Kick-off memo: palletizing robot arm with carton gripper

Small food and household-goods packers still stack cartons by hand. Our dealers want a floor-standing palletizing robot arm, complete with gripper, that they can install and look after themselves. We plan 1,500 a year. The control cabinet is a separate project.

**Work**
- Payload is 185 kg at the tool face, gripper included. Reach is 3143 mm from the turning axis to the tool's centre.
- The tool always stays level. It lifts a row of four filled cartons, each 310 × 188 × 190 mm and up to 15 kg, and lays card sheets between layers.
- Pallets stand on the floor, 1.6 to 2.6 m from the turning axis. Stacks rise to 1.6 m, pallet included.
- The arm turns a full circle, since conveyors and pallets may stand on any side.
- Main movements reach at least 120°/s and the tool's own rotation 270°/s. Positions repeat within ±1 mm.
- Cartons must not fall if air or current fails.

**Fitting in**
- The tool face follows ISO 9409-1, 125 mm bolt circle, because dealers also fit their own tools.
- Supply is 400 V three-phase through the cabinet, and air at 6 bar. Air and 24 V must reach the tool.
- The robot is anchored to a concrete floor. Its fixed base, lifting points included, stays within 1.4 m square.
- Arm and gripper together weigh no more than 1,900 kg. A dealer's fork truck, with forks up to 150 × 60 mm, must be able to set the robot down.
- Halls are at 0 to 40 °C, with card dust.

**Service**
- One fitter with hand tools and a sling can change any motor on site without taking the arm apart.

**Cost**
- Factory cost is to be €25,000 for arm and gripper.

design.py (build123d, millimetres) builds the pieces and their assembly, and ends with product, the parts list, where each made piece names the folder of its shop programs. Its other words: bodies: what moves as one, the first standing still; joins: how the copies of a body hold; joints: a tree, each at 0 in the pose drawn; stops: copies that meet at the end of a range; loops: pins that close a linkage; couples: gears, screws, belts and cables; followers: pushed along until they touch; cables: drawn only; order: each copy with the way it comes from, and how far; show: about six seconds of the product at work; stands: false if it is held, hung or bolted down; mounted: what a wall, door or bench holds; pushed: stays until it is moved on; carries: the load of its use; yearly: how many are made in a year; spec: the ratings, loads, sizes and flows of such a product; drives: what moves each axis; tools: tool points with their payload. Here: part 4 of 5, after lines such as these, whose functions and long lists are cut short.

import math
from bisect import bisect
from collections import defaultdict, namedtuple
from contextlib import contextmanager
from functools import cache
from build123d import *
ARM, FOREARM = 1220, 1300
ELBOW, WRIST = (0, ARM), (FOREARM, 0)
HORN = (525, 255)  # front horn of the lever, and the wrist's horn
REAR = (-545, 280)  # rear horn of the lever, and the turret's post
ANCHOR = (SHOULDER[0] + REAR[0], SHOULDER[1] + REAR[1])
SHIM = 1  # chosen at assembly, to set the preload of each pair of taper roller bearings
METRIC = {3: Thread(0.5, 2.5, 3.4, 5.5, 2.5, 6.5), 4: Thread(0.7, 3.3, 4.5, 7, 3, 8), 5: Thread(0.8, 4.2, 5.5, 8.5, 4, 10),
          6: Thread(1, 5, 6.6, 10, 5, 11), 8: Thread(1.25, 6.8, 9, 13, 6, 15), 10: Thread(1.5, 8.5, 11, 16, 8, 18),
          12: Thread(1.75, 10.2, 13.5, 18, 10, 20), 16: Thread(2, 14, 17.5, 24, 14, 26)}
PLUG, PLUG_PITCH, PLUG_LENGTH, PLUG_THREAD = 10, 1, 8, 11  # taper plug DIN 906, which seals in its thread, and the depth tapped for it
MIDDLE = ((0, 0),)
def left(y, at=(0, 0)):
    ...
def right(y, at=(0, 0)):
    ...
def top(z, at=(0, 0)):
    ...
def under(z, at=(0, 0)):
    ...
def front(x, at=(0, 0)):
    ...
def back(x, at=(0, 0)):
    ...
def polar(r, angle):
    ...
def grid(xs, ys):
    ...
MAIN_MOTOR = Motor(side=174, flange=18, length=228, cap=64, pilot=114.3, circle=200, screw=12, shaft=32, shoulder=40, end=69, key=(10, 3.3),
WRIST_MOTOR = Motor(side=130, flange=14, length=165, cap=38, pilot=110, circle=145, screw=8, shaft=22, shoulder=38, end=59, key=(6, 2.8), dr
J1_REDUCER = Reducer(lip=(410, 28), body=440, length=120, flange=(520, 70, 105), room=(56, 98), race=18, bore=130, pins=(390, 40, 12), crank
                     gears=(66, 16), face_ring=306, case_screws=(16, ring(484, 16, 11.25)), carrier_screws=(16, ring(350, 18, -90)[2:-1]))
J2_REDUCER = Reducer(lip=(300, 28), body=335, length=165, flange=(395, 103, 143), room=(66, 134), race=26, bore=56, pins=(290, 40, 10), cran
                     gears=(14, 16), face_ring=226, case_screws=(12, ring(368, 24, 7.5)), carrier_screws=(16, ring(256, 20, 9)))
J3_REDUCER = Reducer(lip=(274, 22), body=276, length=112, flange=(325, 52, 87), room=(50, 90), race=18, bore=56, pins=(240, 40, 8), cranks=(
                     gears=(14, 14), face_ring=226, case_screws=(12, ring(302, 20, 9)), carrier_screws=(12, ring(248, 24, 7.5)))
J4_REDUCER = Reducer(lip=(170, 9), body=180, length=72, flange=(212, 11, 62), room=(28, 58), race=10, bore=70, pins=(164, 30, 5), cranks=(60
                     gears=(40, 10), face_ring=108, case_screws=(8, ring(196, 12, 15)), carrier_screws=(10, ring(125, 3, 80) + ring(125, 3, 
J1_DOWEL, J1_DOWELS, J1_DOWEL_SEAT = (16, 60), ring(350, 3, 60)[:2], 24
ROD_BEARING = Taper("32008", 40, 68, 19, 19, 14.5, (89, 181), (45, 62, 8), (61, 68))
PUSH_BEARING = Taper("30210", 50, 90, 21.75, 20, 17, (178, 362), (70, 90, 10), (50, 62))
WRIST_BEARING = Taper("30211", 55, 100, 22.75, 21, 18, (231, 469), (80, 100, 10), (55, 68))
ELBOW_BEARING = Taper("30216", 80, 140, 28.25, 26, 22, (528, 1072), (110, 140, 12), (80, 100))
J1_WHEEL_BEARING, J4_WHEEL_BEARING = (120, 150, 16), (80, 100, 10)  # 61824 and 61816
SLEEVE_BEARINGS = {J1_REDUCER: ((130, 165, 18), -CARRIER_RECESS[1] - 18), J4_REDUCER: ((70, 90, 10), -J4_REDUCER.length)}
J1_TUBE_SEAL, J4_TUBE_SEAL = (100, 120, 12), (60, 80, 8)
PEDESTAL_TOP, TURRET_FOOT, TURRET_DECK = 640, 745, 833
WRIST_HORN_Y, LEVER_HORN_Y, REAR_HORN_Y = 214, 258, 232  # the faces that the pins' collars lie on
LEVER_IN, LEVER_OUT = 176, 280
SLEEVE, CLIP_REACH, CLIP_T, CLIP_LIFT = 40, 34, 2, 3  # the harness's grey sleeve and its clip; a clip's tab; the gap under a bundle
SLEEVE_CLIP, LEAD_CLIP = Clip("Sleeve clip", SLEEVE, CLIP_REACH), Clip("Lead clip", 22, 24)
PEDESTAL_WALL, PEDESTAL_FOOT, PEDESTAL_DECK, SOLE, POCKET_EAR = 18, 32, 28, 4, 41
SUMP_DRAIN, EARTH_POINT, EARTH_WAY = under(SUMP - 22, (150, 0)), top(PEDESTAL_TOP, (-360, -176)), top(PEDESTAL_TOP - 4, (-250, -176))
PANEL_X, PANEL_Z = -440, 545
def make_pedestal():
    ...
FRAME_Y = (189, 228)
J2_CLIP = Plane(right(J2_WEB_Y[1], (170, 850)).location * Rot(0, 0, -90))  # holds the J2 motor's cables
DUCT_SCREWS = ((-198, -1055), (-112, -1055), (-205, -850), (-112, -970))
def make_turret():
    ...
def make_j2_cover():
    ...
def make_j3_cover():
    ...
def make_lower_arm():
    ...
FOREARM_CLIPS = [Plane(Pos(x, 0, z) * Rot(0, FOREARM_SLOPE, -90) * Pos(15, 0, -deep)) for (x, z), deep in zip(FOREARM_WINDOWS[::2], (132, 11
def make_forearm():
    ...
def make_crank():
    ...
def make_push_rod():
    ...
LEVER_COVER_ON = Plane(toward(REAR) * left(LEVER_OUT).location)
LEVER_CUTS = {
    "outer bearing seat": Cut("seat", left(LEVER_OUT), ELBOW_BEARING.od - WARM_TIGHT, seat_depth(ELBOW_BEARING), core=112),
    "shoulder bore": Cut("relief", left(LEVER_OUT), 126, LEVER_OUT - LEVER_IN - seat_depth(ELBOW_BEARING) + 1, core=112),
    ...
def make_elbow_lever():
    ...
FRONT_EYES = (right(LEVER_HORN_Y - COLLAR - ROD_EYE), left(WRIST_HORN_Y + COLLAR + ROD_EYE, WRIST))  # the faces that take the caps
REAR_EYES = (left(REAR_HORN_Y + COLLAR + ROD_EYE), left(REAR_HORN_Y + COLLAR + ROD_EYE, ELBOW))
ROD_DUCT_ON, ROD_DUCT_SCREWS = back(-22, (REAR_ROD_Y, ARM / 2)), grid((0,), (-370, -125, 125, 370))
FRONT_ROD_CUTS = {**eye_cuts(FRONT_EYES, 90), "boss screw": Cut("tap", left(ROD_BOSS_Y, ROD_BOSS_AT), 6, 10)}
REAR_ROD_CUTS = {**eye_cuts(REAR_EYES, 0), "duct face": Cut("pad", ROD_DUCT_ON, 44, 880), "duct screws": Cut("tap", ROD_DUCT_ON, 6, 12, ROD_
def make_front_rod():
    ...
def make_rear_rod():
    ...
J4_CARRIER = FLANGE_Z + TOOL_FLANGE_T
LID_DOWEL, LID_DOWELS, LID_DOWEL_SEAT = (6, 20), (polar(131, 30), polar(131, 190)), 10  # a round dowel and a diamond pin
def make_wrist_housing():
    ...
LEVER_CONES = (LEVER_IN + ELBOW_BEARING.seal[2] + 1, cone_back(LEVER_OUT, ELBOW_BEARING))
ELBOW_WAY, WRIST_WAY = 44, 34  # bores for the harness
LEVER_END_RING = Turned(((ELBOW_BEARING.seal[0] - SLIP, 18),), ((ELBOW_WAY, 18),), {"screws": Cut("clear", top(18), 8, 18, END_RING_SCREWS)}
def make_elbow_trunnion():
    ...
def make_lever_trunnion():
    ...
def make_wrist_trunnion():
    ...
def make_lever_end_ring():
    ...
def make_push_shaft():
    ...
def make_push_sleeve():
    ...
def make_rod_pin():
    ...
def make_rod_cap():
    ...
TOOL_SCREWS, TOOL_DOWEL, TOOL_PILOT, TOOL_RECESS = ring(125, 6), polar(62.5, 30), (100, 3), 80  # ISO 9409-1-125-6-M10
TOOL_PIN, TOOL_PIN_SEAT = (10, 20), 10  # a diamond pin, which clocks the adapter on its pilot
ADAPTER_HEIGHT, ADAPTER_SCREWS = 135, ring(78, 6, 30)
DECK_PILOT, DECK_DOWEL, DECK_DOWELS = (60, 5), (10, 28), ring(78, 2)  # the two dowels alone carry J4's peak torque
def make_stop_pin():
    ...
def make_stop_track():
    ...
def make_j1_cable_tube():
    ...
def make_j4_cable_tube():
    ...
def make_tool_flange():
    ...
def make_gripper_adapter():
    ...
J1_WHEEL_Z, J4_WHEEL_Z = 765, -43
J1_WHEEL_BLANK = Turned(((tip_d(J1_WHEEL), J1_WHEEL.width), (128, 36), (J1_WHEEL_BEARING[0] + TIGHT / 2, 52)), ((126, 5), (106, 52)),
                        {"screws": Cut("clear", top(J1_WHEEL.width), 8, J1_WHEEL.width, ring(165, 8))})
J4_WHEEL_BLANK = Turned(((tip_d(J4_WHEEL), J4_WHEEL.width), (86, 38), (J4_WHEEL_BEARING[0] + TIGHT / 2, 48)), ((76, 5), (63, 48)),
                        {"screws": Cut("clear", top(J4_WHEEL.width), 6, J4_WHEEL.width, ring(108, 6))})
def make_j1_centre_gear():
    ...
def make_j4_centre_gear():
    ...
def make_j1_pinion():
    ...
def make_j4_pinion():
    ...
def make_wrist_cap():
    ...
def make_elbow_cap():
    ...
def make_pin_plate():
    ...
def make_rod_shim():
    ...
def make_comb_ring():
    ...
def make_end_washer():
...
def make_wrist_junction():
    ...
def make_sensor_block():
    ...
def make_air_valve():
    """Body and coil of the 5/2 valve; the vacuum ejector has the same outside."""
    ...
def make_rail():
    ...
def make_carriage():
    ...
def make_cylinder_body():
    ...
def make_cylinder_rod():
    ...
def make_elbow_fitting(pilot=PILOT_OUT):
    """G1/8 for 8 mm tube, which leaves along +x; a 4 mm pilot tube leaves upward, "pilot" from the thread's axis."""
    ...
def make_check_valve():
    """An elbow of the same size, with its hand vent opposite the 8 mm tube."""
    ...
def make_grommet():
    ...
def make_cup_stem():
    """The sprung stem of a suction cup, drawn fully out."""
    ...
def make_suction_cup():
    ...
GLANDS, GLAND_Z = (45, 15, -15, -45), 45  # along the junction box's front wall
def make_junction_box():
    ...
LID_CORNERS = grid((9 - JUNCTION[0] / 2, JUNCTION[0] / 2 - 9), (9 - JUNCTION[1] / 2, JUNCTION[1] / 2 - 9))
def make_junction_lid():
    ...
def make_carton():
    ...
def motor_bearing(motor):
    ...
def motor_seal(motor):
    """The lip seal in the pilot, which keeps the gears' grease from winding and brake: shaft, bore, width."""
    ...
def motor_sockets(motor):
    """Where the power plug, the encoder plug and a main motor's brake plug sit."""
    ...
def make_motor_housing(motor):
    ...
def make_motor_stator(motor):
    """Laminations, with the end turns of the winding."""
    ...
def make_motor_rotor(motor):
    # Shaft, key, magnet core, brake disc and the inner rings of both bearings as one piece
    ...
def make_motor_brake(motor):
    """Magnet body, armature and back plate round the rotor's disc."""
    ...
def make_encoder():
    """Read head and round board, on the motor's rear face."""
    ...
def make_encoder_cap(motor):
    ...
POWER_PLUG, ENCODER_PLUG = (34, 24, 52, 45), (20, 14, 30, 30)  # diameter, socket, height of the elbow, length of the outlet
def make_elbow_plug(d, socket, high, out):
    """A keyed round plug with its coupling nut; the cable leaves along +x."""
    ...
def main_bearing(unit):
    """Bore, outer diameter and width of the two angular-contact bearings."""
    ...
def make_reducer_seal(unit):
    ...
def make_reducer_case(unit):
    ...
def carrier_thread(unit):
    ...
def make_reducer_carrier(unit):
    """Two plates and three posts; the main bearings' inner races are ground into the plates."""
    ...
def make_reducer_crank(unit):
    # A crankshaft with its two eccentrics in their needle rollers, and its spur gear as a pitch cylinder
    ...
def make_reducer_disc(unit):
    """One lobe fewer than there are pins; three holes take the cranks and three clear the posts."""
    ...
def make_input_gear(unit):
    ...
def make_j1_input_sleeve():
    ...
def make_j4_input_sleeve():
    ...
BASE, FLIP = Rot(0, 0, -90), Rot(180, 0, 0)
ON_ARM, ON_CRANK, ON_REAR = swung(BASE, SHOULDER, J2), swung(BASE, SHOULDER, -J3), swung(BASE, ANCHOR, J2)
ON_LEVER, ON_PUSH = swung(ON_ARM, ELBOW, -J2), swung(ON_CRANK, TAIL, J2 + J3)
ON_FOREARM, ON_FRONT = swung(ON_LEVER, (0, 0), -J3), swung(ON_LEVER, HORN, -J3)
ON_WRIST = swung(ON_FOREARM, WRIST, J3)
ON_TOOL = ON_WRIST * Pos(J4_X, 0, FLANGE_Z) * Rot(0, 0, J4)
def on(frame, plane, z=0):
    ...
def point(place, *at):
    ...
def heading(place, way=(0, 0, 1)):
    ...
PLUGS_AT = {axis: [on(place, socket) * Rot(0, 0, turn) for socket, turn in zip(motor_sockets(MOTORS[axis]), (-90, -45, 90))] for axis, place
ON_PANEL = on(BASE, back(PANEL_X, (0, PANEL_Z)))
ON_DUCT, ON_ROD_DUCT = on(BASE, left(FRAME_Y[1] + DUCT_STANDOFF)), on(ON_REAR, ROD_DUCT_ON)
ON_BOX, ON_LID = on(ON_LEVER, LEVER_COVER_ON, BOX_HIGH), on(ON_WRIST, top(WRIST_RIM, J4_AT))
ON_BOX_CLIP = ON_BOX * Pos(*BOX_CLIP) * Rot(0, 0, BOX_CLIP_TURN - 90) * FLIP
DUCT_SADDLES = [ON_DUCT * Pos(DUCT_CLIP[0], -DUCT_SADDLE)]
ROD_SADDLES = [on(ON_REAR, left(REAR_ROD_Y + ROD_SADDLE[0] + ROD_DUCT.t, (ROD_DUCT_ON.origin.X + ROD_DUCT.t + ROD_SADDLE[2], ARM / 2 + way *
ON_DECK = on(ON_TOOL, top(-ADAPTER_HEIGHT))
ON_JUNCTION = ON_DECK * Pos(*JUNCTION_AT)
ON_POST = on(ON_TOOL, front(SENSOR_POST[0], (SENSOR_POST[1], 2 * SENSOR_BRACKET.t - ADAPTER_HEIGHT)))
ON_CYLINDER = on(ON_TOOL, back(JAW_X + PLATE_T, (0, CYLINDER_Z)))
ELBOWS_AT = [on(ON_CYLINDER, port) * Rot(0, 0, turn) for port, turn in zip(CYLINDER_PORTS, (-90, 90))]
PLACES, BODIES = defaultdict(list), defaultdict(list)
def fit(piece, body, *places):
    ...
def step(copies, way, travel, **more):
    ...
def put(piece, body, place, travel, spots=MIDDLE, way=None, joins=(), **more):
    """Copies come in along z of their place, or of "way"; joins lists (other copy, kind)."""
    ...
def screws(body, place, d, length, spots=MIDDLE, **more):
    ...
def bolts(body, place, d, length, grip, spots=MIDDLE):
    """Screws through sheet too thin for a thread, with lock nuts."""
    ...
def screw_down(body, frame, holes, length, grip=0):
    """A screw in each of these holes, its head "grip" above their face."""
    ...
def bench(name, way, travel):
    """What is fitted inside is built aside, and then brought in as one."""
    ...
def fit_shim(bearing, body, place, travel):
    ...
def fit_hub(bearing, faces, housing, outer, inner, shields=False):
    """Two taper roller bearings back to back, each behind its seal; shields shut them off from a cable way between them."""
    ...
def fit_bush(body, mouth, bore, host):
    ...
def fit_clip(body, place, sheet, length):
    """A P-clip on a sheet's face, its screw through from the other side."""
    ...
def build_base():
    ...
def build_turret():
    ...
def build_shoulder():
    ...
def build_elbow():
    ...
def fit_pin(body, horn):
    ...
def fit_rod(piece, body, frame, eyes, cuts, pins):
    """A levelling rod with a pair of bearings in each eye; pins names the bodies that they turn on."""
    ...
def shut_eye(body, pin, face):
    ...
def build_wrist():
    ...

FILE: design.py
def build_levelling():
    fit_pin("turret", on(BASE, left(REAR_HORN_Y, ANCHOR)))
    with bench("elbow lever", on(ON_LEVER, left(0)), 130):
        lever = put("Elbow lever", "lever", ON_LEVER, 50)
        fit_hub(ELBOW_BEARING, [on(ON_LEVER, right(LEVER_IN)), on(ON_LEVER, left(LEVER_OUT))], lever, "lever", "arm")
        fit_pin("lever", on(ON_LEVER, left(REAR_HORN_Y, REAR)))
        fit_pin("lever", on(ON_LEVER, right(LEVER_HORN_Y, HORN)))
        fit_rod("Front rod", "front rod", ON_FRONT, FRONT_EYES, FRONT_ROD_CUTS, ("lever", "wrist"))
        shut_eye("front rod", "lever", on(ON_FRONT, FRONT_EYES[0]))
    end_ring = on(ON_ARM, left(LEVER_CONES[1] + SHIM, ELBOW))
    fit_shim(ELBOW_BEARING, "arm", end_ring * Pos(0, 0, -SHIM), 30)
    keeper = put("Lever end ring", "arm", end_ring, 30)
    screw_down("arm", end_ring, LEVER_END_RING.cuts["screws"], 35)
    fit_bush("arm", on(end_ring, LEVER_END_RING.cuts["screws"].on), ELBOW_WAY, keeper)
    shut_eye("front rod", "wrist", on(ON_FRONT, FRONT_EYES[1]))
    fit_rod("Rear rod", "rear rod", ON_REAR, REAR_EYES, REAR_ROD_CUTS, ("turret", "lever"))
    for eye, pin in zip(REAR_EYES, ("turret", "lever")):
        shut_eye("rear rod", pin, on(ON_REAR, eye))


def build_ducts():
    put("Standoff", "turret", on(BASE, left(FRAME_Y[1])), 20, DUCT_SCREWS)
    for piece, body, place, sheet, spots, clips, saddles in (("Turret duct", "turret", ON_DUCT, TURRET_DUCT, DUCT_SCREWS, DUCT_CLIP_SCREWS, DUCT_SADDLES),
                                                             ("Rod duct", "rear rod", ON_ROD_DUCT, ROD_DUCT, ROD_DUCT_SCREWS, ROD_CLIP_SCREWS, ROD_SADDLES)):
        with bench(piece.lower(), place, 80):
            put(piece, body, place, 20)
            for at in clips:
                fit_clip(body, place * Pos(*at) * FLIP, sheet, 12)
            for saddle in saddles:
                put("Lead saddle", body, saddle * Pos(0, 0, -SADDLE[2]), 20, way=saddle * FLIP)
                screws(body, saddle * Pos(0, 0, sheet.t), 5, 12, SADDLE_SCREWS)
        screws(body, place * Pos(0, 0, sheet.t), 6, 12, spots)
    with bench("cable box", ON_BOX, 40):
        put("Lever cable box", "lever", ON_BOX, 20)
        fit_clip("lever", ON_BOX_CLIP, LEVER_BOX, 12)
    screw_down("lever", ON_LEVER, LEVER_CUTS["cover screws"], 12, BOX_T)


def fit_cups(body, face):
    """Two suction cups, which lay the card sheets between the layers."""
    for y in (-CUP_Y, CUP_Y):
        holder = face * Pos(y, CUP_Z)
        stem = on(holder, CUP_HOLDER_CUTS["stem"].on)
        put("Cup holder", body, holder, 40)
        screw_down(body, holder, CUP_HOLDER_CUTS["screws"], 25)
        barb = put("Cup stem", body, stem, 80)
        put("Suction cup", body, stem * Pos(0, 0, -64), 20, way=stem * FLIP, joins=[(barb, "press")])

def build_gripper_frame():
    deck_place = on(ON_TOOL, top(DECK_Z))
    with bench("adapter", ON_TOOL * FLIP, 30):
        adapter = put("Gripper adapter", "tool", ON_DECK * Pos(0, 0, -DECK_PILOT[1]), 30)
        put("Deck dowel", "tool", ON_DECK * FLIP * Pos(0, 0, -DECK_DOWEL[1] / 2), 20, DECK_DOWELS, joins=[(adapter, "press")])
    screws("tool", on(ON_TOOL, under(-15)), 10, 30, TOOL_SCREWS)
    with bench("gripper frame", ON_TOOL * FLIP, 160):
        deck = put("Gripper deck", "tool", deck_place, 30)
        wall = put("Back plate", "tool", on(ON_TOOL, back(BACK_X)), 30, joins=[(deck, "weld")])
        for y in GUSSETS:
            put("Back gusset", "tool", on(ON_TOOL, right(y + BACK_GUSSET.t / 2, (BACK_X, 0))), 30, way=on(ON_TOOL, front(0)), joins=[(deck, "weld"), (wall, "weld")])
        put("Grip pad", "tool", on(ON_TOOL, front(BACK_X)), 30, joins=[(wall, "glue")])
        fit_cups("tool", on(ON_TOOL, back(BACK_X - BACK_T)))
        for y in (-RAIL_Y, RAIL_Y):
            rail = on(ON_TOOL, under(RAIL_Z, (RAIL_X, y)))
            carriages = fit("Carriage", "jaw", *[rail * Pos(x - RAIL_X, 0) for x in CARRIAGES])
            step(fit("Rail", "tool", rail) + carriages, rail, 40)
            screws("tool", rail * Pos(0, 0, 9), 5, 20, grid(RAIL_HOLES[::4], (0,)))
            for x, shifts in zip(RAIL_HOLES[1:], ((50, 50), (-20, 20), (-50, -50))):  # the carriages are pushed off each inner hole
                aside = {copy: [shift * v for v in heading(rail, (1, 0, 0))] for copy, shift in zip(carriages, shifts)}
                screws("tool", rail * Pos(x, 0, 9), 5, 20, aside=aside)
        put("Junction box", "tool", ON_JUNCTION, 30)
        screws("tool", ON_JUNCTION * Pos(0, 0, 4), 5, 12, JUNCTION_SCREWS)
        put("Terminal board", "tool", ON_JUNCTION * Pos(0, 0, BOARD_Z), 80)
        screws("tool", ON_JUNCTION * Pos(0, 0, BOARD_Z + BOARD[2]), 3, 8, BOARD_SCREWS)
        put("Junction lid", "tool", ON_JUNCTION * Pos(0, 0, JUNCTION[2] - 15), 30)
        screws("tool", ON_JUNCTION * Pos(0, 0, JUNCTION[2]), 4, 25, LID_CORNERS)
        put("Air valve", "tool", ON_DECK * Pos(*VALVE_AT), 30)
        put("Vacuum ejector", "tool", ON_DECK * Pos(*EJECTOR_AT), 30)
        screw_down("tool", deck_place, GRIPPER_DECK.cuts["valve screws"], 30, 22)
        put("Sensor bracket", "tool", ON_POST, 30, way=ON_TOOL)
        screw_down("tool", deck_place, GRIPPER_DECK.cuts["post screws"], 12, SENSOR_BRACKET.t)
        put("Sensor block", "tool", ON_POST * Pos(0, SENSOR_Z, SENSOR_BRACKET.t), 30)
        bolts("tool", ON_POST * Pos(0, 0, SENSOR_BRACKET.t + 22), 4, 30, SENSOR_BRACKET.t + 22, SENSOR_SCREWS)
    put("Washer M10", "tool", on(ON_TOOL, under(DECK_Z)), 20, ADAPTER_SCREWS)
    screws("tool", on(ON_TOOL, under(DECK_Z), WASHER[2]), 10, 40, ADAPTER_SCREWS)


def build_jaw():
    outer = on(ON_TOOL, front(JAW_X + PLATE_T))
    with bench("jaw", outer, 200):
        head = put("Jaw head", "jaw", on(ON_TOOL, top(HEAD_Z)), 30)
        wall = put("Jaw plate", "jaw", on(ON_TOOL, front(JAW_X)), 70, joins=[(head, "weld")])
        for k in range(RIB_COUNT):
            rib = right((k - (RIB_COUNT - 1) / 2) * RIB_PITCH + RIB_T / 2, (JAW_X + PLATE_T, 0))
            put("Jaw rib", "jaw", on(ON_TOOL, rib), 60, way=outer, joins=[(head, "weld"), (wall, "weld")])
        put("Grip pad", "jaw", on(ON_TOOL, back(JAW_X)), 30, joins=[(wall, "glue")])
        put("Grommet", "jaw", outer, 20, grid(BUSHES, (BUSH_Z,)), joins=[(wall, "press")])
        fit_cups("jaw", outer)
    screws("jaw", on(ON_TOOL, under(HEAD_Z)), 5, 18, JAW_HEAD.cuts["carriage screws"].spots)
    with bench("clamp cylinder", outer, 400):
        step(fit("Cylinder body", "jaw", ON_CYLINDER) + fit("Cylinder rod", "tool", ON_CYLINDER * Pos(0, 0, SQUEEZE)), outer, 30)
        put("Rod coupler", "tool", on(ON_TOOL, back(ROD_TIP, (0, CYLINDER_Z))), 30)
        for piece, place in zip(("Elbow fitting", "Check valve"), ELBOWS_AT):
            put(piece, "jaw", place, 20)
        put("Tie rod", "tool", on(ON_TOOL, front(BACK_X, (0, CYLINDER_Z))), 30, way=ON_CYLINDER)
        put("Cylinder plate", "jaw", outer * Pos(0, CYLINDER_Z), 20)
        screws("jaw", outer * Pos(0, CYLINDER_Z, CYLINDER_PLATE.t), 10, 30, CYLINDER_SCREWS)
    screws("jaw", outer * Pos(0, CYLINDER_Z, CYLINDER_PLATE.t), 6, 25, CYLINDER_PLATE_SCREWS)
    screws("tool", on(ON_TOOL, back(BACK_X - BACK_T, (0, CYLINDER_Z))), 10, 30)
    for k in range(CARTON_COUNT):
        put("Carton", "tool", ON_TOOL * Pos((BACK_X + JAW_X) / 2, (k - (CARTON_COUNT - 1) / 2) * (CARTON[1] + 2), CARTON_Z), 200, way=ON_TOOL * FLIP)


for build in (build_base, build_turret, build_shoulder, build_elbow, build_wrist, build_levelling, build_ducts, build_gripper_frame, build_jaw):
    build()


def placed(piece, shape):
    return [place * shape for place in PLACES[piece]]


if __name__ == "__main__":
    assembly = Compound(children=[
        *placed("Pedestal", make_pedestal()),  # Pedestal
        *placed("Fork pocket", make_fork_pocket()),  # Fork pocket
        *placed("Pocket foot", make_pocket_foot()),  # Pocket foot
        *placed("Connector panel", make_connector_panel()),  # Connector panel
        *placed("Stop pin", make_stop_pin()),  # Stop pin
        *placed("Stop track", make_stop_track()),  # Stop track
        *placed("J1 centre gear", make_j1_centre_gear()),  # J1 centre gear
        *placed("Turret", make_turret()),  # Turret
        *placed("J1 cable tube", make_j1_cable_tube()),  # J1 cable tube
        *placed("Cable comb", make_cable_comb()),  # Cable comb
        *placed("Comb ring", make_comb_ring()),  # Comb ring
        *placed("J1 pinion", make_j1_pinion()),  # J1 pinion
        *placed("End washer", make_end_washer()),  # End washer
        *placed("Lower arm", make_lower_arm()),  # Lower arm
        *placed("J2 cover", make_j2_cover()),  # J2 cover
        *placed("Push rod", make_push_rod()),  # Push rod
        *placed("Crank", make_crank()),  # Crank
        *placed("Push shaft", make_push_shaft()),  # Push shaft
        *placed("Push sleeve", make_push_sleeve()),  # Push sleeve
        *placed("J3 cover", make_j3_cover()),  # J3 cover
        *placed("Forearm", make_forearm()),  # Forearm
        *placed("Lever trunnion", make_lever_trunnion()),  # Lever trunnion
        *placed("Elbow trunnion", make_elbow_trunnion()),  # Elbow trunnion
        *placed("Elbow cap", make_elbow_cap()),  # Elbow cap
        *placed("Wrist housing", make_wrist_housing()),  # Wrist housing
        *placed("Rod pin", make_rod_pin()),  # Rod pin
        *placed("Pin plate", make_pin_plate()),  # Pin plate
        *placed("J4 centre gear", make_j4_centre_gear()),  # J4 centre gear
        *placed("Wrist lid", make_wrist_lid()),  # Wrist lid
        *placed("Wrist bracket", make_wrist_bracket()),  # Wrist bracket
        *placed("J4 pinion", make_j4_pinion()),  # J4 pinion
        *placed("Pinion washer", make_pinion_washer()),  # Pinion washer
        *placed("Tool flange", make_tool_flange()),  # Tool flange
        *placed("J4 cable tube", make_j4_cable_tube()),  # J4 cable tube
        *placed("Wrist trunnion", make_wrist_trunnion()),  # Wrist trunnion
        *placed("Wrist cap", make_wrist_cap()),  # Wrist cap
        *placed("Elbow lever", make_elbow_lever()),  # Elbow lever
        *placed("Front rod", make_front_rod()),  # Front rod
        *placed("Rod shim", make_rod_shim()),  # Rod shim
        *placed("Rod cap", make_rod_cap()),  # Rod cap
        *placed("Lever end ring", make_lever_end_ring()),  # Lever end ring
        *placed("Rear rod", make_rear_rod()),  # Rear rod
        *placed("Turret duct", make_turret_duct()),  # Turret duct
        *placed("Rod duct", make_rod_duct()),  # Rod duct
        *placed("Lead saddle", make_lead_saddle()),  # Lead saddle
        *placed("Lever cable box", make_lever_cable_box()),  # Lever cable box
        *placed("Gripper adapter", make_gripper_adapter()),  # Gripper adapter
        *placed("Gripper deck", make_gripper_deck()),  # Gripper deck
        *placed("Back plate", make_back_plate()),  # Back plate
        *placed("Back gusset", make_back_gusset()),  # Back gusset
        *placed("Grip pad", make_grip_pad()),  # Grip pad
        *placed("Cup holder", make_cup_holder()),  # Cup holder
        *placed("Terminal board", make_terminal_board()),  # Terminal board
        *placed("Sensor bracket", make_sensor_bracket()),  # Sensor bracket
        *placed("Jaw head", make_jaw_head()),  # Jaw head
        *placed("Jaw plate", make_jaw_plate()),  # Jaw plate
        *placed("Jaw rib", make_jaw_rib()),  # Jaw rib
        *placed("Tie rod", make_tie_rod()),  # Tie rod
        *placed("Cylinder plate", make_cylinder_plate()),  # Cylinder plate
        *placed("J1 reducer case", make_reducer_case(J1_REDUCER)),  # J1 reducer case
        *placed("J1 reducer carrier", make_reducer_carrier(J1_REDUCER)),  # J1 reducer carrier
        *placed("J1 reducer bearing", make_outer_ring(*main_bearing(J1_REDUCER))),  # J1 reducer bearing
        *placed("J1 reducer seal", make_reducer_seal(J1_REDUCER)),  # J1 reducer seal
        *placed("J1 reducer O-ring", make_o_ring(J1_REDUCER.body)),  # J1 reducer O-ring
        *placed("J1 reducer face O-ring", make_o_ring(J1_REDUCER.face_ring)),  # J1 reducer face O-ring
        *placed("J1 reducer crank", make_reducer_crank(J1_REDUCER)),  # J1 reducer crank
        *placed("J1 reducer disc", make_reducer_disc(J1_REDUCER)),  # J1 reducer disc
        *placed("J1 reducer input gear", make_j1_input_sleeve()),  # J1 reducer input gear
        *placed("J1 reducer input bearing", make_outer_ring(*SLEEVE_BEARINGS[J1_REDUCER][0])),  # J1 reducer input bearing
        *placed("J2 reducer case", make_reducer_case(J2_REDUCER)),  # J2 reducer case
        *placed("J2 reducer carrier", make_reducer_carrier(J2_REDUCER)),  # J2 reducer carrier
        *placed("J2 reducer bearing", make_outer_ring(*main_bearing(J2_REDUCER))),  # J2 reducer bearing
        *placed("J2 reducer seal", make_reducer_seal(J2_REDUCER)),  # J2 reducer seal
        *placed("J2 reducer O-ring", make_o_ring(J2_REDUCER.body)),  # J2 reducer O-ring
        *placed("J2 reducer face O-ring", make_o_ring(J2_REDUCER.face_ring)),  # J2 reducer face O-ring
        *placed("J2 reducer crank", make_reducer_crank(J2_REDUCER)),  # J2 reducer crank
        *placed("J2 reducer disc", make_reducer_disc(J2_REDUCER)),  # J2 reducer disc
        *placed("J2 reducer input gear", make_input_gear(J2_REDUCER)),  # J2 reducer input gear
        *placed("J3 reducer case", make_reducer_case(J3_REDUCER)),  # J3 reducer case
        *placed("J3 reducer carrier", make_reducer_carrier(J3_REDUCER)),  # J3 reducer carrier
        *placed("J3 reducer bearing", make_outer_ring(*main_bearing(J3_REDUCER))),  # J3 reducer bearing
        *placed("J3 reducer seal", make_reducer_seal(J3_REDUCER)),  # J3 reducer seal
        *placed("J3 reducer O-ring", make_o_ring(J3_REDUCER.body)),  # J3 reducer O-ring
        *placed("J3 reducer face O-ring", make_o_ring(J3_REDUCER.face_ring)),  # J3 reducer face O-ring
        *placed("J3 reducer crank", make_reducer_crank(J3_REDUCER)),  # J3 reducer crank
        *placed("J3 reducer disc", make_reducer_disc(J3_REDUCER)),  # J3 reducer disc
        *placed("J3 reducer input gear", make_input_gear(J3_REDUCER)),  # J3 reducer input gear
        *placed("J4 reducer case", make_reducer_case(J4_REDUCER)),  # J4 reducer case
        *placed("J4 reducer carrier", make_reducer_carrier(J4_REDUCER)),  # J4 reducer carrier
        *placed("J4 reducer bearing", make_outer_ring(*main_bearing(J4_REDUCER))),  # J4 reducer bearing
        *placed("J4 reducer seal", make_reducer_seal(J4_REDUCER)),  # J4 reducer seal
        *placed("J4 reducer O-ring", make_o_ring(J4_REDUCER.body)),  # J4 reducer O-ring
        *placed("J4 reducer face O-ring", make_o_ring(J4_REDUCER.face_ring)),  # J4 reducer face O-ring
        *placed("J4 reducer crank", make_reducer_crank(J4_REDUCER)),  # J4 reducer crank
        *placed("J4 reducer disc", make_reducer_disc(J4_REDUCER)),  # J4 reducer disc
        *placed("J4 reducer input gear", make_j4_input_sleeve()),  # J4 reducer input gear
        *placed("J4 reducer input bearing", make_outer_ring(*SLEEVE_BEARINGS[J4_REDUCER][0])),  # J4 reducer input bearing
        *placed("Main motor housing", make_motor_housing(MAIN_MOTOR)),  # Main motor housing
        *placed("Main motor stator", make_motor_stator(MAIN_MOTOR)),  # Main motor stator
        *placed("Main motor brake", make_motor_brake(MAIN_MOTOR)),  # Main motor brake
        *placed("Main motor cap", make_encoder_cap(MAIN_MOTOR)),  # Main motor cap
        *placed("Main motor bearing", make_outer_ring(*motor_bearing(MAIN_MOTOR))),  # Main motor bearing
        *placed("Main motor encoder", make_encoder()),  # Main motor encoder
        *placed("Main motor O-ring", make_o_ring(MAIN_MOTOR.pilot)),  # Main motor O-ring
        *placed("Main motor seal", make_lip_seal(*motor_seal(MAIN_MOTOR))),  # Main motor seal
        *placed("Main motor rotor", make_motor_rotor(MAIN_MOTOR)),  # Main motor rotor
        *placed("Wrist motor housing", make_motor_housing(WRIST_MOTOR)),  # Wrist motor housing
        *placed("Wrist motor stator", make_motor_stator(WRIST_MOTOR)),  # Wrist motor stator
        *placed("Wrist motor brake", make_motor_brake(WRIST_MOTOR)),  # Wrist motor brake
        *placed("Wrist motor cap", make_encoder_cap(WRIST_MOTOR)),  # Wrist motor cap
        *placed("Wrist motor bearing", make_outer_ring(*motor_bearing(WRIST_MOTOR))),  # Wrist motor bearing
        *placed("Wrist motor encoder", make_encoder()),  # Wrist motor encoder
        *placed("Wrist motor O-ring", make_o_ring(WRIST_MOTOR.pilot)),  # Wrist motor O-ring
        *placed("Wrist motor seal", make_lip_seal(*motor_seal(WRIST_MOTOR))),  # Wrist motor seal
        *placed("Wrist motor rotor", make_motor_rotor(WRIST_MOTOR)),  # Wrist motor rotor
        *placed("Lip seal 100x120x12", make_lip_seal(*J1_TUBE_SEAL)),  # Lip seal 100x120x12
        *placed("J1 gear bearing outer", make_outer_ring(*J1_WHEEL_BEARING)),  # J1 gear bearing outer
        *placed("J1 gear bearing inner", make_inner_ring(*J1_WHEEL_BEARING)),  # J1 gear bearing inner
        *placed("Cup 30210", make_bearing_cup(PUSH_BEARING)),  # Cup 30210
        *placed("Cone 30210", make_bearing_cone(PUSH_BEARING)),  # Cone 30210
        *placed("Lip seal 70x90x10", make_lip_seal(*PUSH_BEARING.seal)),  # Lip seal 70x90x10
        *placed("Cup 30216", make_bearing_cup(ELBOW_BEARING)),  # Cup 30216
        *placed("Cone 30216", make_bearing_cone(ELBOW_BEARING)),  # Cone 30216
        *placed("Lip seal 110x140x12", make_lip_seal(*ELBOW_BEARING.seal)),  # Lip seal 110x140x12
        *placed("Cup 30211", make_bearing_cup(WRIST_BEARING)),  # Cup 30211
        *placed("Cone 30211", make_bearing_cone(WRIST_BEARING)),  # Cone 30211
        *placed("Lip seal 80x100x10", make_lip_seal(*WRIST_BEARING.seal)),  # Lip seal 80x100x10
        *placed("J4 gear bearing outer", make_outer_ring(*J4_WHEEL_BEARING)),  # J4 gear bearing outer
        *placed("J4 gear bearing inner", make_inner_ring(*J4_WHEEL_BEARING)),  # J4 gear bearing inner
        *placed("Lip seal 60x80x8", make_lip_seal(*J4_TUBE_SEAL)),  # Lip seal 60x80x8
        *placed("Cup 32008", make_bearing_cup(ROD_BEARING)),  # Cup 32008
        *placed("Cone 32008", make_bearing_cone(ROD_BEARING)),  # Cone 32008
        *placed("Lip seal 45x62x8", make_lip_seal(*ROD_BEARING.seal)),  # Lip seal 45x62x8
        *placed("Panel socket", make_panel_socket()),  # Panel socket
        *placed("Battery box", make_battery_box()),  # Battery box
        *placed("Air inlet", make_air_inlet()),  # Air inlet
        *placed("Bulkhead nut", make_bulkhead_nut()),  # Bulkhead nut
        *placed("Sleeve clip", make_clip(SLEEVE_CLIP)),  # Sleeve clip
        *placed("Lead clip", make_clip(LEAD_CLIP)),  # Lead clip
        *placed("End bush 44", make_end_bush(ELBOW_WAY)),  # End bush 44
        *placed("End bush 34", make_end_bush(WRIST_WAY)),  # End bush 34
        *placed("Lock nut M6", make_lock_nut(6)),  # Lock nut M6
        *placed("Earth lug", make_earth_lug()),  # Earth lug
        *placed("Toothed washer", make_washer(*TOOTHED_WASHER, 14)),  # Toothed washer
        *placed("Earth screw", make_screw(8, 12)),  # Earth screw
        *placed("Washer M10", make_washer(*WASHER)),  # Washer M10
        *placed("Turret dowel", make_dowel(*J1_DOWEL)),  # Turret dowel
        *placed("Turret diamond pin", make_diamond_pin(*J1_DOWEL, J1_DOWEL_SEAT)),  # Turret diamond pin
        *placed("Deck dowel", make_dowel(*DECK_DOWEL)),  # Deck dowel
        *placed("Grease plug", make_grease_plug()),  # Grease plug
        *placed("Grease nipple", make_grease_nipple()),  # Grease nipple
        *placed("Button screw", make_button_screw()),  # Button screw
        *placed("Power plug", make_elbow_plug(*POWER_PLUG)),  # Power plug
        *placed("Encoder plug", make_elbow_plug(*ENCODER_PLUG)),  # Encoder plug
        *placed("Brake plug", make_elbow_plug(*ENCODER_PLUG)),  # Brake plug
        *placed("Stop pad", make_stop_pad()),  # Stop pad
        *placed("Shim 50x62", make_shim(*PUSH_BEARING.shim)),  # Shim 50x62
        *placed("Grease shield 30216", make_grease_shield(ELBOW_BEARING)),  # Grease shield 30216
        *placed("Grease shield 30211", make_grease_shield(WRIST_BEARING)),  # Grease shield 30211
        *placed("Shim 80x100", make_shim(*ELBOW_BEARING.shim)),  # Shim 80x100
        *placed("Cap screw", make_countersunk_screw()),  # Cap screw
        *placed("Lid dowel", make_dowel(*LID_DOWEL)),  # Lid dowel
        *placed("Lid diamond pin", make_diamond_pin(*LID_DOWEL, LID_DOWEL_SEAT)),  # Lid diamond pin
        *placed("Wrist junction", make_wrist_junction()),  # Wrist junction
        *placed("Lock nut M5", make_lock_nut(5)),  # Lock nut M5
        *placed("Tool diamond pin", make_diamond_pin(*TOOL_PIN, TOOL_PIN_SEAT)),  # Tool diamond pin
        *placed("Shim 55x68", make_shim(*WRIST_BEARING.shim)),  # Shim 55x68
        *placed("Standoff", make_standoff()),  # Standoff
        *placed("Cup stem", make_cup_stem()),  # Cup stem
        *placed("Suction cup", make_suction_cup()),  # Suction cup
        *placed("Carriage", make_carriage()),  # Carriage
        *placed("Rail", make_rail()),  # Rail
        *placed("Junction box", make_junction_box()),  # Junction box
        *placed("Junction lid", make_junction_lid()),  # Junction lid
        *placed("Air valve", make_air_valve()),  # Air valve
        *placed("Vacuum ejector", make_air_valve()),  # Vacuum ejector
        *placed("Sensor block", make_sensor_block()),  # Sensor block
        *placed("Lock nut M4", make_lock_nut(4)),  # Lock nut M4
        *placed("Grommet", make_grommet()),  # Grommet
        *placed("Cylinder body", make_cylinder_body()),  # Cylinder body
        *placed("Cylinder rod", make_cylinder_rod()),  # Cylinder rod
        *placed("Rod coupler", make_rod_coupler()),  # Rod coupler
        *placed("Elbow fitting", make_elbow_fitting()),  # Elbow fitting
        *placed("Check valve", make_check_valve()),  # Check valve
        *placed("Carton", make_carton()),  # Carton
        *placed("Screw M3x8", make_screw(3, 8)),  # Screw M3x8
        *placed("Screw M4x8", make_screw(4, 8)),  # Screw M4x8
        *placed("Screw M4x25", make_screw(4, 25)),  # Screw M4x25
        *placed("Screw M4x30", make_screw(4, 30)),  # Screw M4x30
        *placed("Screw M5x12", make_screw(5, 12)),  # Screw M5x12
        *placed("Screw M5x16", make_screw(5, 16)),  # Screw M5x16
        *placed("Screw M5x18", make_screw(5, 18)),  # Screw M5x18
        *placed("Screw M5x20", make_screw(5, 20)),  # Screw M5x20
        *placed("Screw M5x25", make_screw(5, 25)),  # Screw M5x25
        *placed("Screw M6x12", make_screw(6, 12)),  # Screw M6x12
        *placed("Screw M6x16", make_screw(6, 16)),  # Screw M6x16
        *placed("Screw M6x20", make_screw(6, 20)),  # Screw M6x20
        *placed("Screw M6x25", make_screw(6, 25)),  # Screw M6x25
        *placed("Screw M6x30", make_screw(6, 30)),  # Screw M6x30
        *placed("Screw M8x16", make_screw(8, 16)),  # Screw M8x16
        *placed("Screw M8x25", make_screw(8, 25)),  # Screw M8x25
        *placed("Screw M8x30", make_screw(8, 30)),  # Screw M8x30
        *placed("Screw M8x35", make_screw(8, 35)),  # Screw M8x35
        *placed("Screw M8x70", make_screw(8, 70)),  # Screw M8x70
        *placed("Screw M8x100", make_screw(8, 100)),  # Screw M8x100
        *placed("Screw M8x160", make_screw(8, 160)),  # Screw M8x160
        *placed("Screw M10x20", make_screw(10, 20)),  # Screw M10x20
        *placed("Screw M10x25", make_screw(10, 25)),  # Screw M10x25
        *placed("Screw M10x30", make_screw(10, 30)),  # Screw M10x30
        *placed("Screw M10x35", make_screw(10, 35)),  # Screw M10x35
        *placed("Screw M10x40", make_screw(10, 40)),  # Screw M10x40
        *placed("Screw M12x35", make_screw(12, 35)),  # Screw M12x35
        *placed("Screw M12x40", make_screw(12, 40)),  # Screw M12x40
        *placed("Screw M12x45", make_screw(12, 45)),  # Screw M12x45
        *placed("Screw M12x55", make_screw(12, 55)),  # Screw M12x55
        *placed("Screw M12x60", make_screw(12, 60)),  # Screw M12x60
        *placed("Screw M16x40", make_screw(16, 40)),  # Screw M16x40
        *placed("Screw M16x45", make_screw(16, 45)),  # Screw M16x45
        *placed("Screw M16x50", make_screw(16, 50)),  # Screw M16x50
        *placed("Screw M16x60", make_screw(16, 60)),  # Screw M16x60
    ])


# ---------------------------------------------------------------- Parts list
YELLOW, GREY, BLACK, BLACKENED, BRIGHT = "#f2cf0c paint", "#45484c paint", "black paint", "blackened steel", "steel"
LIGHT_GREY, ANODISED = "#9a9fa6 paint", "aluminium"
DUCTILE, ALLOY, CARBON, MILD, CASE_STEEL, PLATE = "ductile iron", "alloy steel 42CrMo4", "steel C45", "mild steel S235", "case-hardening steel 16MnCr5", "aluminium 6061-T6"
GREY_IRON, STRUCTURAL, LIGHT_ALLOY, RUBBER = "cast iron", "structural steel S355", "aluminium A356", "rubber NBR"


def made(material, finish, *names, **more):
    return {name: {"folder": name.lower().replace(" ", "_"), "material": material, "finish": finish, **more} for name in names}


def bought(name, finish, material, grams, *threads, **more):
    return {"bought": name, "finish": finish, "material": material, "grams": grams, **({"threads": sum(threads, [])} if threads else {}), **more}


def threaded(male, d, z0, z1, spots=MIDDLE, place=Location(), pitch=None):
    return [{"male": male, "d": d, "pitch": pitch or METRIC[d].pitch, "from": point(place, *at, z0), "to": point(place, *at, z1)} for at in spots]


def unit_of(prefix, name, parts):
    return {f"{prefix} {part}": bought(name, *rest) for part, rest in parts.items()}


def reducer_parts(axis, unit, rating, case, carrier, crank, disc, bearing, gear, *gear_threads, input_bearing=0):
    size, places = unit.carrier_screws
    return unit_of(f"{axis} reducer", f"cycloidal reducer {rating}", {
        "case": (BLACKENED, "steel", case), "carrier": (BLACKENED, "steel", carrier, threaded(False, size, 0, -carrier_thread(unit), places)),
        "crank": (BRIGHT, "hardened steel", crank), "disc": (BRIGHT, "hardened steel", disc), "bearing": (BRIGHT, "hardened steel", bearing),
        "input gear": (BRIGHT, "hardened steel", gear, *gear_threads), "seal": ("black rubber", RUBBER, 80), "O-ring": ("black rubber", RUBBER, 6),
        "face O-ring": ("black rubber", RUBBER, 4), **({"input bearing": (BRIGHT, "hardened steel", input_bearing)} if input_bearing else {})})


def motor_parts(prefix, motor, rating, housing, stator, rotor, brake, bearing):
    power, signal, *brakes = (socket.location for socket in motor_sockets(motor))
    return unit_of(prefix, f"AC servo motor {rating} with shaft seal, spring brake, absolute encoder and thermal protector", {
        "housing": (BLACK, "aluminium", housing, threaded(True, POWER_PLUG[1], 12, 0, place=power, pitch=1.5),
                    *(threaded(True, ENCODER_PLUG[1], 12, 0, place=socket, pitch=1) for socket in brakes)),
        "cap": ("#c4202a plastic", "PBT-GF30", 450, threaded(True, ENCODER_PLUG[1], 12, 0, place=signal, pitch=1)),
        "stator": ("copper", "steel", stator), "rotor": (BRIGHT, "steel", rotor, threaded(False, motor.draw, -motor.end, 22 - motor.end)),
        "brake": (BRIGHT, "steel", brake), "bearing": (BRIGHT, "hardened steel", bearing), "encoder": ("green plastic", "FR4", 90), "O-ring": ("black rubber", RUBBER, 2),
        "seal": ("black rubber", RUBBER, 8)})


def taper_parts(bearing):
    name = f"taper roller bearing {bearing.name}, {bearing.bore} x {bearing.od} x {bearing.width}"
    return {f"{part} {bearing.name}": bought(name, BRIGHT, "hardened steel", grams) for part, grams in zip(("Cup", "Cone"), bearing.grams)}


TAPERS = (ROD_BEARING, PUSH_BEARING, WRIST_BEARING, ELBOW_BEARING)
J1_SLEEVE_FACE, J4_SLEEVE_FACE = J1_WHEEL_Z - TURRET_FOOT, J4_CARRIER - J4_WHEEL_Z
PIECES = {
    **made(GREY_IRON, GREY, "Pedestal"),
    **made(DUCTILE, YELLOW, "Turret", "J2 cover", "J3 cover", "Lower arm", "Forearm", "Crank", "Push rod"),
    **made(LIGHT_ALLOY, YELLOW, "Elbow lever", "Front rod", "Rear rod", "Wrist housing"),  # the wrist housing is heat-treated to T6 before it is machined
    **made(ALLOY, BLACKENED, "Elbow trunnion", "Lever trunnion", "Wrist trunnion", "Push shaft", "Rod pin", "Stop pin", "J1 cable tube", "J4 cable tube"),
    **made(CARBON, BLACKENED, "Push sleeve", "Lever end ring", "Tool flange"),
    **made(CASE_STEEL, BRIGHT, "J1 centre gear", "J1 pinion", "J4 centre gear", "J4 pinion"),
    **made(MILD, BLACKENED, "Wrist cap", "Elbow cap", "Pin plate", "End washer", "Pinion washer", "Rod shim", "Comb ring"),
    **made(STRUCTURAL, BLACK, "Fork pocket", "Pocket foot"),
    **made(STRUCTURAL, BLACKENED, "Stop track"),
    **made(MILD, YELLOW, "Lever cable box", "Turret duct", "Rod duct", "Wrist bracket"),
    **made(MILD, GREY, "Connector panel", "Sensor bracket"),
    **made(PLATE, YELLOW, "Wrist lid"),
    **made(PLATE, LIGHT_GREY, "Gripper deck", "Back plate", "Back gusset", "Jaw plate", "Jaw head", "Jaw rib"),
    **made(PLATE, BLACK, "Rod cap", "Gripper adapter", "Cylinder plate"),
    **made(PLATE, ANODISED, "Lead saddle", "Tie rod", "Cup holder"),
    **made(RUBBER, "black rubber", "Grip pad", "Cable comb"),
    **made("FR4", "green plastic", "Terminal board"),
    **reducer_parts("J1", J1_REDUCER, "40:1, hollow, 4900 Nm", 36000, 67000, 3100, 11600, 900, 6900,
                    threaded(False, 8, J1_SLEEVE_FACE, J1_SLEEVE_FACE - 14, J1_WHEEL_BLANK.cuts["screws"].spots), input_bearing=370),
    **reducer_parts("J2", J2_REDUCER, "200:1, 6900 Nm", 31000, 47000, 3600, 10400, 1400, 1100),
    **reducer_parts("J3", J3_REDUCER, "160:1, 4900 Nm", 14500, 25000, 1800, 4100, 550, 650),
    **reducer_parts("J4", J4_REDUCER, "16:1, hollow, 600 Nm", 5300, 5400, 220, 1400, 110, 1200,
                    threaded(False, 6, J4_SLEEVE_FACE, J4_SLEEVE_FACE + 10, J4_WHEEL_BLANK.cuts["screws"].spots), input_bearing=55),
    **motor_parts("Main motor", MAIN_MOTOR, "400 V, 40 Nm at stall, 100 Nm peak, up to 5000 rpm,", 6400, 11500, 7700, 3400, 210),
    **motor_parts("Wrist motor", WRIST_MOTOR, "400 V, 10 Nm at stall, 30 Nm peak, up to 5000 rpm,", 3000, 2700, 2600, 1600, 110),
    **{name: part for bearing in TAPERS for name, part in taper_parts(bearing).items()},
    **unit_of("J1 gear bearing", "ball bearing 61824, 120 x 150 x 16", {"outer": (BRIGHT, "hardened steel", 260), "inner": (BRIGHT, "hardened steel", 390)}),
    **unit_of("J4 gear bearing", "ball bearing 61816, 80 x 100 x 10", {"outer": (BRIGHT, "hardened steel", 60), "inner": (BRIGHT, "hardened steel", 90)}),
    **{"Lip seal {}x{}x{}".format(*size): bought("shaft seal DIN 3760 A {} x {} x {} NBR".format(*size), "black rubber", RUBBER, size[0])
       for size in (*(bearing.seal for bearing in TAPERS), J1_TUBE_SEAL, J4_TUBE_SEAL)},
    **{name: {"bought": name.replace("Screw", "ISO4762"), "finish": BLACKENED} for name in PLACES if name.startswith("Screw")},
    "Cap screw": {"bought": "ISO10642 M4x12", "finish": BLACKENED},
    "Grease plug": bought("taper screw plug DIN906 M10x1, steel, hexagon socket 5", BLACKENED, MILD, 3.9,
                          [{**thread, "taper": "1:16"} for thread in threaded(True, PLUG, 0, -PLUG_LENGTH, pitch=PLUG_PITCH)]),
    "Earth screw": {"bought": "ISO4762 M8x12", "finish": "zinc steel"},
    "Toothed washer": bought("serrated lock washer DIN 6798 A 8.4", "zinc steel", "steel", 0.8),
    "Washer M10": {"bought": "ISO7089 M10"},
    "Button screw": {"bought": "ISO7380 M8x20", "finish": BLACKENED},
    "Rod coupler": bought("floating joint for a piston rod, M12, 1 mm and 5 degrees, 5 kN", "zinc steel", "steel", 240,
                          threaded(True, 12, 0, -COUPLER_STUD), threaded(True, 12, COUPLER, COUPLER + COUPLER_STUD)),
    **{f"Lock nut M{d}": {"bought": f"ISO10511 M{d}"} for d in (4, 5, 6)},
    **{"Shim {}x{}".format(*bearing.shim): bought("shim ring {} x {} x 1, steel, DIN 988".format(*bearing.shim), BRIGHT, "steel", grams)
       for bearing, grams in ((PUSH_BEARING, 8), (WRIST_BEARING, 10), (ELBOW_BEARING, 22))},
    **{f"Grease shield {bearing.name}": bought(f"steel grease shield, form JV, for {bearing.name}", "zinc steel", "steel", bearing.od // 6) for bearing in (WRIST_BEARING, ELBOW_BEARING)},
    "Earth lug": bought("ring terminal DIN 46234 M8, 10 mm2", "zinc steel", "copper", 4),
    "Bulkhead nut": {"bought": "ISO4035 M12"},
    "Lid dowel": {"bought": "ISO2338 {}x{}".format(*LID_DOWEL)},

    **{f"{name} diamond pin": bought("diamond locating pin {} x {}, shank m6".format(*size), BRIGHT, "hardened steel", grams)
       for name, size, grams in (("Turret", J1_DOWEL, 71), ("Lid", LID_DOWEL, 3.5), ("Tool", TOOL_PIN, 9.7))},
    "Turret dowel": {"bought": "ISO2338 {}x{}".format(*J1_DOWEL)},
    "Deck dowel": {"bought": "ISO2338 {}x{}".format(*DECK_DOWEL)},
    "Grease nipple": bought("grease nipple DIN 71412 A M6", "zinc steel", "steel", 3, threaded(True, 6, 0, -5.5)),
    "Stop pad": bought("stop buffer 54 x 24 on a steel plate with M10 stud", "black plastic", "polyurethane", 110, threaded(True, 10, 0, -20)),
    "Standoff": bought("hexagon standoff M6 x 55, male and female", "zinc steel", "steel", 37, threaded(True, 6, 0, -10), threaded(False, 6, DUCT_STANDOFF, DUCT_STANDOFF - 12)),
    "Sleeve clip": bought("lined P-clip 40 x 15", YELLOW, "steel", 35),
    "Lead clip": bought("lined P-clip 22 x 15", "zinc steel", "steel", 18),
    **{f"End bush {bore}": bought(f"push-in end bush for conduit, bore {bore}, rounded mouth", "black plastic", "PA6", bore // 5) for bore in (ELBOW_WAY, WRIST_WAY)},
    "Brake plug": bought("keyed elbow plug, 2 poles and earth, 250 V 3 A", BLACK, "aluminium", 40, threaded(False, ENCODER_PLUG[1], 0, 12, pitch=1)),
    "Power plug": bought("keyed elbow plug, 6 poles, 630 V, 40 A, 80 A peak", BLACK, "aluminium", 160, threaded(False, POWER_PLUG[1], 0, 12, pitch=1.5)),
    "Encoder plug": bought("keyed elbow plug, 10 poles, 60 V 3 A", BLACK, "aluminium", 40, threaded(False, ENCODER_PLUG[1], 0, 12, pitch=1)),
    "Panel socket": bought("modular bulkhead socket 16 B, keyed, with earth contact, 690 V, 40 A, 80 A peak", "aluminium", "aluminium", 260),
    "Battery box": bought("battery box with 4 alkaline D cells, 6 V", "black plastic", "ABS", 700),
    "Air inlet": bought("push-in bulkhead air fitting M12, 10 bar", "brass", "brass", 30, threaded(True, 12, 0, -14)),
    "Wrist junction": bought("tool socket box, 24 poles, 60 V 3 A, with a rotary air port in a chamber of its own", "black plastic", "PA6", 240),
    "Rail": bought("profile rail guide 20 x 280 with two carriages", BRIGHT, "hardened steel", 620),
    "Carriage": bought("profile rail guide 20 x 280 with two carriages", BRIGHT, "hardened steel", 300, threaded(False, 5, GUIDE_HIGH, GUIDE_HIGH - CARRIAGE_THREAD, CARRIAGE_SCREWS)),
    **unit_of("Cylinder", "compact air cylinder ISO 21287, 80 x 100, 10 bar, with a reed switch", {
        "body": (BLACK, "aluminium", 1900, threaded(False, 10, 0, 20, CYLINDER_SCREWS),
                 *(threaded(False, PORT[0], 0, -8, place=port.location, pitch=PORT[1]) for port in CYLINDER_PORTS)),
        "rod": (BRIGHT, "steel", 650, threaded(False, 12, CYLINDER_LENGTH + ROD_OUT, CYLINDER_LENGTH + ROD_OUT - 20))}),
    "Elbow fitting": bought("push-in elbow G1/8 for 8 mm tube, with a side outlet for 4 mm tube, 10 bar", "black plastic", "brass", 16, threaded(True, PORT[0], 0, -6, pitch=PORT[1])),
    "Check valve": bought("pilot-operated check valve G1/8 for 8 mm tube, with a pilot port for 4 mm tube and a hand vent, 10 bar", "black plastic", "brass", 30,
                          threaded(True, PORT[0], 0, -6, pitch=PORT[1])),
    "Grommet": bought("push-in rubber grommet for a 14 mm hole, bore 8", "black rubber", RUBBER, 2),
    "Air valve": bought("5/2 solenoid valve 24 V 3 W, spring return, with pilot check valves, throttles and a through port", "black plastic", "aluminium", 200),
    "Vacuum ejector": bought("vacuum ejector with solenoid valve 24 V 3 W and five suction ports", "black plastic", "aluminium", 200),
    "Cup stem": bought("sprung suction cup stem M12", BLACKENED, "steel", 90, threaded(True, 12, 0, -34)),
    "Suction cup": bought("bellows suction cup 30 NBR", "black rubber", RUBBER, 6),
    "Junction box": bought("junction box 230 x 150 x 85, IP65, with four glands", "#d5d7d6 plastic", "PC", 480, threaded(False, 3, BOARD_Z, 4, BOARD_SCREWS),
                           threaded(False, 4, JUNCTION[2] - 15, JUNCTION[2] - 29, LID_CORNERS)),
    "Junction lid": bought("lid of junction box 230 x 150", "#d5d7d6 plastic", "PC", 220),
    "Sensor block": bought("vacuum switch 24 V with an input for a cylinder switch", "#1f9c6b plastic", "PBT-GF30", 90),
    "Carton": bought("filled carton 310 x 188 x 190", "#e3d814 paint", "card", 10000, prop=True),
}

# ---------------------------------------------------------------- Cables and hoses
AHEAD, ASTERN, TO_LEFT, TO_RIGHT, RISING, FALLING = (1, 0, 0), (-1, 0, 0), (0, 1, 0), (0, -1, 0), (0, 0, 1), (0, 0, -1)
JACKET, BRAID, AIR, EARTH = "black rubber", "#5b5e63 rubber", "#1f58c8 plastic", "#7fb81e plastic"
LOOP_Z = 240  # middle of the loop in the pedestal


def cable(d, finish, *legs):
    """Each leg is a body, its frame, and stations (x, y, z); where the cable is held, its direction follows."""
    stations = [(body, Vector(point(frame, *at[:3])), at[3:] and heading(frame, at[3])) for body, frame, *way in legs for at in way]
    through = []
    for k, (body, at, held) in enumerate(stations):
        if not held:
            before, after = at - stations[k - 1][1], stations[k + 1][1] - at
            held = heading(Location(), before * (after.length / before.length) + after * (before.length / after.length))
        through.append([body, list(at), held])
    return {"d": d, "finish": finish, "through": through}


def up_the_tube(name, across, height, depth=-16):
    """From the back of the connector panel down through the clip, and in a hanging loop up to the comb; these 1.1 m twist with J1."""
    d, angle = HARNESS.get(name, (SLEEVE, 0))
    (x, y), (u, v) = polar(COMB_R * (name in HARNESS), angle), polar((SLEEVE - d) / 2, angle)
    clip_x, clip_z = PANEL_X + SHELF + SLEEVE / 2 + CLIP_LIFT, PANEL_Z + SHELF_CLIP
    low = (clip_x / 2, v, LOOP_Z + clip_x / 2 - u, AHEAD)
    return (("pedestal", ON_PANEL, (across, SOCKET_Z + height, depth, FALLING)),
            ("pedestal", BASE, (clip_x - u, v, clip_z + 50, FALLING), (clip_x - u, v, LOOP_Z, FALLING), low, (u, v, LOOP_Z, RISING)),
            ("turret", BASE, (x, y, COMB_Z + COMB_T, RISING)))


def into_plug(body, axis, k):
    _, _, high, out = ENCODER_PLUG if k else POWER_PLUG
    return body, PLUGS_AT[axis][k], (out, 0, high, ASTERN)


def in_clip(body, seat, u=0, v=0):
    """Along y through a lead clip, so far beside and above its middle."""
    return body, seat, *[(u - LEAD_CLIP.reach, along, v + LEAD_CLIP.d / 2 + CLIP_LIFT, TO_LEFT) for along in (-10, 10)]


def in_saddle(body, seat, aside):
    return body, seat, *[(aside, way * SADDLE[1] / 2, -SADDLE_GROOVE[1] / 2, TO_RIGHT) for way in (1, -1)]


def lower_loop(aside=0):
    return (("turret", BASE, (DUCT_CLIP[0] + aside, 260, DUCT_CLIP[1], RISING), (aside - 185, 305, 1270)), ("rear rod", ON_REAR, (aside - 10, 345, 0), (aside + 1, 350, 130, RISING)))


def upper_loop(aside=0):
    return (("rear rod", ON_REAR, (aside + 1, 350, 1090, RISING)), ("lever", ON_LEVER, (aside - 545, 366, 262 - 0.5 * aside), (-440, 367, 308 - aside)),
            ("lever", ON_BOX_CLIP, *[(aside - CLIP_REACH, along, SLEEVE / 2 + CLIP_LIFT, TO_LEFT) for along in (-12, 20)]))


def to_the_wrist(aside):
    """The way from the turret up the rear rod and into the lever's box."""
    return (("turret", BASE, (aside - 22, 90, 908), (aside - 50, 207, 885), (-115, 262, 905 + aside)), in_saddle("turret", DUCT_SADDLES[0], aside), *lower_loop(aside),
            in_saddle("rear rod", ROD_SADDLES[0], aside), ("rear rod", ON_REAR, (aside, 302, 350, RISING), (aside, 302, 870, RISING)),
            in_saddle("rear rod", ROD_SADDLES[1], aside), *upper_loop(aside))


def through_forearm(u=0, v=0):
    """On from there, in a sleeve, through both hollow trunnions to the wrist's lid; a line lies u to the left of the sleeve's middle and v above it."""
    first, second = (in_clip("forearm", on(ON_FOREARM, seat), -u, v) for seat in FOREARM_CLIPS)
    return (("lever", on(ON_LEVER, LEVER_COVER_ON), (180, v, 88 + u, ASTERN), (76, v, 88 + u, ASTERN), (-u, v, 12, FALLING)),
            ("forearm", ON_FOREARM, (u, 62, v, TO_RIGHT), (54, u - 10, 48 + v, (1, 0, 0.9)), (190, u, 140 + v)), first, second,
            ("forearm", ON_FOREARM, (FOREARM - 72, 10 + u, v, AHEAD), (FOREARM + u, -62, v, TO_RIGHT)),
            ("wrist", ON_WRIST, (u, -200, v, TO_RIGHT), (73, u - 274, 12 + v, (1, 0, 0.15)), (146 - u, -200, 24 + v, (0.1, 1, 0.08))),
            in_clip("wrist", on(ON_LID, LID_CUTS["clip screw"].on), -u, v))


def into_junction(z):
    return "wrist", ON_WRIST, (180, 50, z - 35), (258, 96, z, AHEAD)


def from_board(gland, terminal):
    """From a terminal of the gripper's board out through a gland."""
    (x, y), _ = TERMINALS[terminal]
    return "tool", ON_JUNCTION, (x, y, BOARD_Z + BOARD[2], RISING), (JUNCTION[0] / 2 - 5, GLANDS[gland], GLAND_Z, AHEAD), (JUNCTION[0] / 2 + 18, GLANDS[gland], GLAND_Z, AHEAD)


def through_jaw(y):
    return "jaw", ON_TOOL, (JAW_X + PLATE_T + 6, y, BUSH_Z, ASTERN), (JAW_X - 4, y, BUSH_Z, ASTERN)


def into_elbow(k):
    return "jaw", ELBOWS_AT[k], (ELBOW_FITTING[0], 0, ELBOW_FITTING[1], ASTERN)


def to_cup(body, x, y):
    return body, ON_TOOL, (x, y, CUP_Z + CUP_BLOCK[1] / 2 + 52, FALLING)


FRONT_CUPS, REAR_CUPS = JAW_X + PLATE_T + CUP_OUT, BACK_X - BACK_T - CUP_OUT
COIL = [(*polar(18, 90 * k), 10.5 * k - 58, (*polar(1, 90 * k + 90), 0.37)) for k in range(1, 25)]  # the tool cable is a spiral cord inside J4; its six turns wind and unwind by one
CABLES = [
    cable(14, JACKET, *up_the_tube("J1 power", SOCKETS[0], 28), into_plug("turret", "J1", 0)),
    cable(8, JACKET, *up_the_tube("J1 encoder", SOCKETS[1], 28), ("turret", BASE, (-120, -70, 885), (-200, -190, 930), (-135, -250, 1005)), into_plug("turret", "J1", 1)),
    cable(14, JACKET, *up_the_tube("J2 power", SOCKETS[0], -28), ("turret", BASE, (80, -62, 910), (104, -195, 880), (74, -296, 872)),
          in_clip("turret", on(BASE, J2_CLIP), 4), ("turret", BASE, (315, -392, 895)), into_plug("turret", "J2", 0)),
    cable(8, JACKET, *up_the_tube("J2 encoder", SOCKETS[1], -28), ("turret", BASE, (70, -62, 928), (104, -195, 897), (74, -296, 887)),
          in_clip("turret", on(BASE, J2_CLIP), -7), ("turret", BASE, (300, -392, 912), (425, -450, 955), (462, -535, 985)), into_plug("turret", "J2", 1)),
    cable(14, JACKET, *up_the_tube("J3 power", SOCKETS[0], -10), ("turret", BASE, (40, 72, 905), (70, 207, 866), (150, 257, 860), (300, 262, 868), (380, 315, 945)), into_plug("turret", "J3", 0)),
    cable(8, JACKET, *up_the_tube("J3 encoder", SOCKETS[1], -10), ("turret", BASE, (28, 92, 920), (70, 207, 882), (150, 257, 876), (280, 275, 895), (325, 410, 985)), into_plug("turret", "J3", 1)),
    cable(5, JACKET, ("pedestal", ON_PANEL, (BATTERY_AT, SOCKET_Z, CONNECTOR_PANEL.t, FALLING), (40, SOCKET_Z + 20, -85), (SOCKETS[1], SOCKET_Z + 38, -16, RISING))),
    cable(6, EARTH, ("pedestal", ON_PANEL, (SOCKETS[0], SOCKET_Z + 38, -16, FALLING)),
          ("pedestal", on(BASE, EARTH_WAY), (-40, 150, -100), (0, 0, -PEDESTAL_DECK, RISING), (0, 0, 6, RISING), (-24, 0, 30, ASTERN)), ("pedestal", on(BASE, EARTH_POINT), (22, 0, 3.6, ASTERN))),
    cable(10, JACKET, *up_the_tube("wrist signals", SOCKETS[1], 9), *to_the_wrist(-9), *through_forearm(-3, 5), into_junction(110)),
    cable(10, JACKET, *up_the_tube("J4 power", SOCKETS[0], 9), *to_the_wrist(1), *through_forearm(-3, -5),
          ("wrist", ON_WRIST, (192, 35, 27), (262, 60, 28, AHEAD), (350, 30, 40), (382, -70, 45)), into_plug("wrist", "J4", 0)),
    cable(HOSE, AIR, *up_the_tube("air", AIR_INLET[0], 0, -10), *to_the_wrist(10), *through_forearm(5, 0), into_junction(91)),
    cable(SLEEVE, BRAID, *lower_loop()),
    cable(SLEEVE, BRAID, *upper_loop()),
    cable(LEAD_CLIP.d, BRAID, *through_forearm()),
    *[cable(5, JACKET, ("turret", PLUGS_AT[axis][0], (POWER_PLUG[0] / 2, 0, ENCODER_PLUG[2] - 4, AHEAD)), into_plug("turret", axis, 2)) for axis in ("J1", "J2", "J3")],
    cable(8, JACKET, ("wrist", ON_WRIST, (322, 96, 120, AHEAD), (362, 40, 115), (356, -50, 130)), into_plug("wrist", "J4", 1)),
    cable(6, JACKET, from_board(0, "robot"), ("tool", ON_TOOL, (70, -85, -75), (105, -40, -58), (55, 3, -55, ASTERN), (26, 6, -54), *COIL[:12]),
          ("wrist", ON_TOOL, *COIL[12:]), ("wrist", ON_WRIST, (277, 38, 60), (295, 77, 101, TO_LEFT))),
    cable(5, JACKET, from_board(1, "ejector"), ("tool", ON_DECK, (90, -105, 20), (140, 0, 12), (178, 140, 12), (178, EJECTOR_AT[1] - 14.5, 12, TO_LEFT))),
    cable(5, JACKET, from_board(2, "sensors"), ("tool", ON_DECK, (150, -170, 85)), ("tool", ON_POST, (-45, SENSOR_Z, 14, AHEAD))),
    cable(5, JACKET, from_board(3, "valve"), ("tool", ON_DECK, (135, -192, 16), (178, VALVE_AT[1] + 14.5, 12, TO_RIGHT))),
    cable(5, JACKET, ("tool", ON_POST, (0, SENSOR_Z, 25, RISING)), ("tool", ON_TOOL, (270, -90, -110), (255, -115, -215)), through_jaw(BUSHES[2]),
          ("jaw", ON_TOOL, (55, -90, CYLINDER_Z + 40), (45, -CYLINDER_SIDE / 2, CYLINDER_Z + 20, TO_LEFT))),
    cable(4, AIR, ("tool", ON_DECK, (128, EJECTOR_AT[1] - 17.5, 11, TO_RIGHT), (175, 90, 70)), ("tool", ON_POST, (45, SENSOR_Z, 14, ASTERN))),
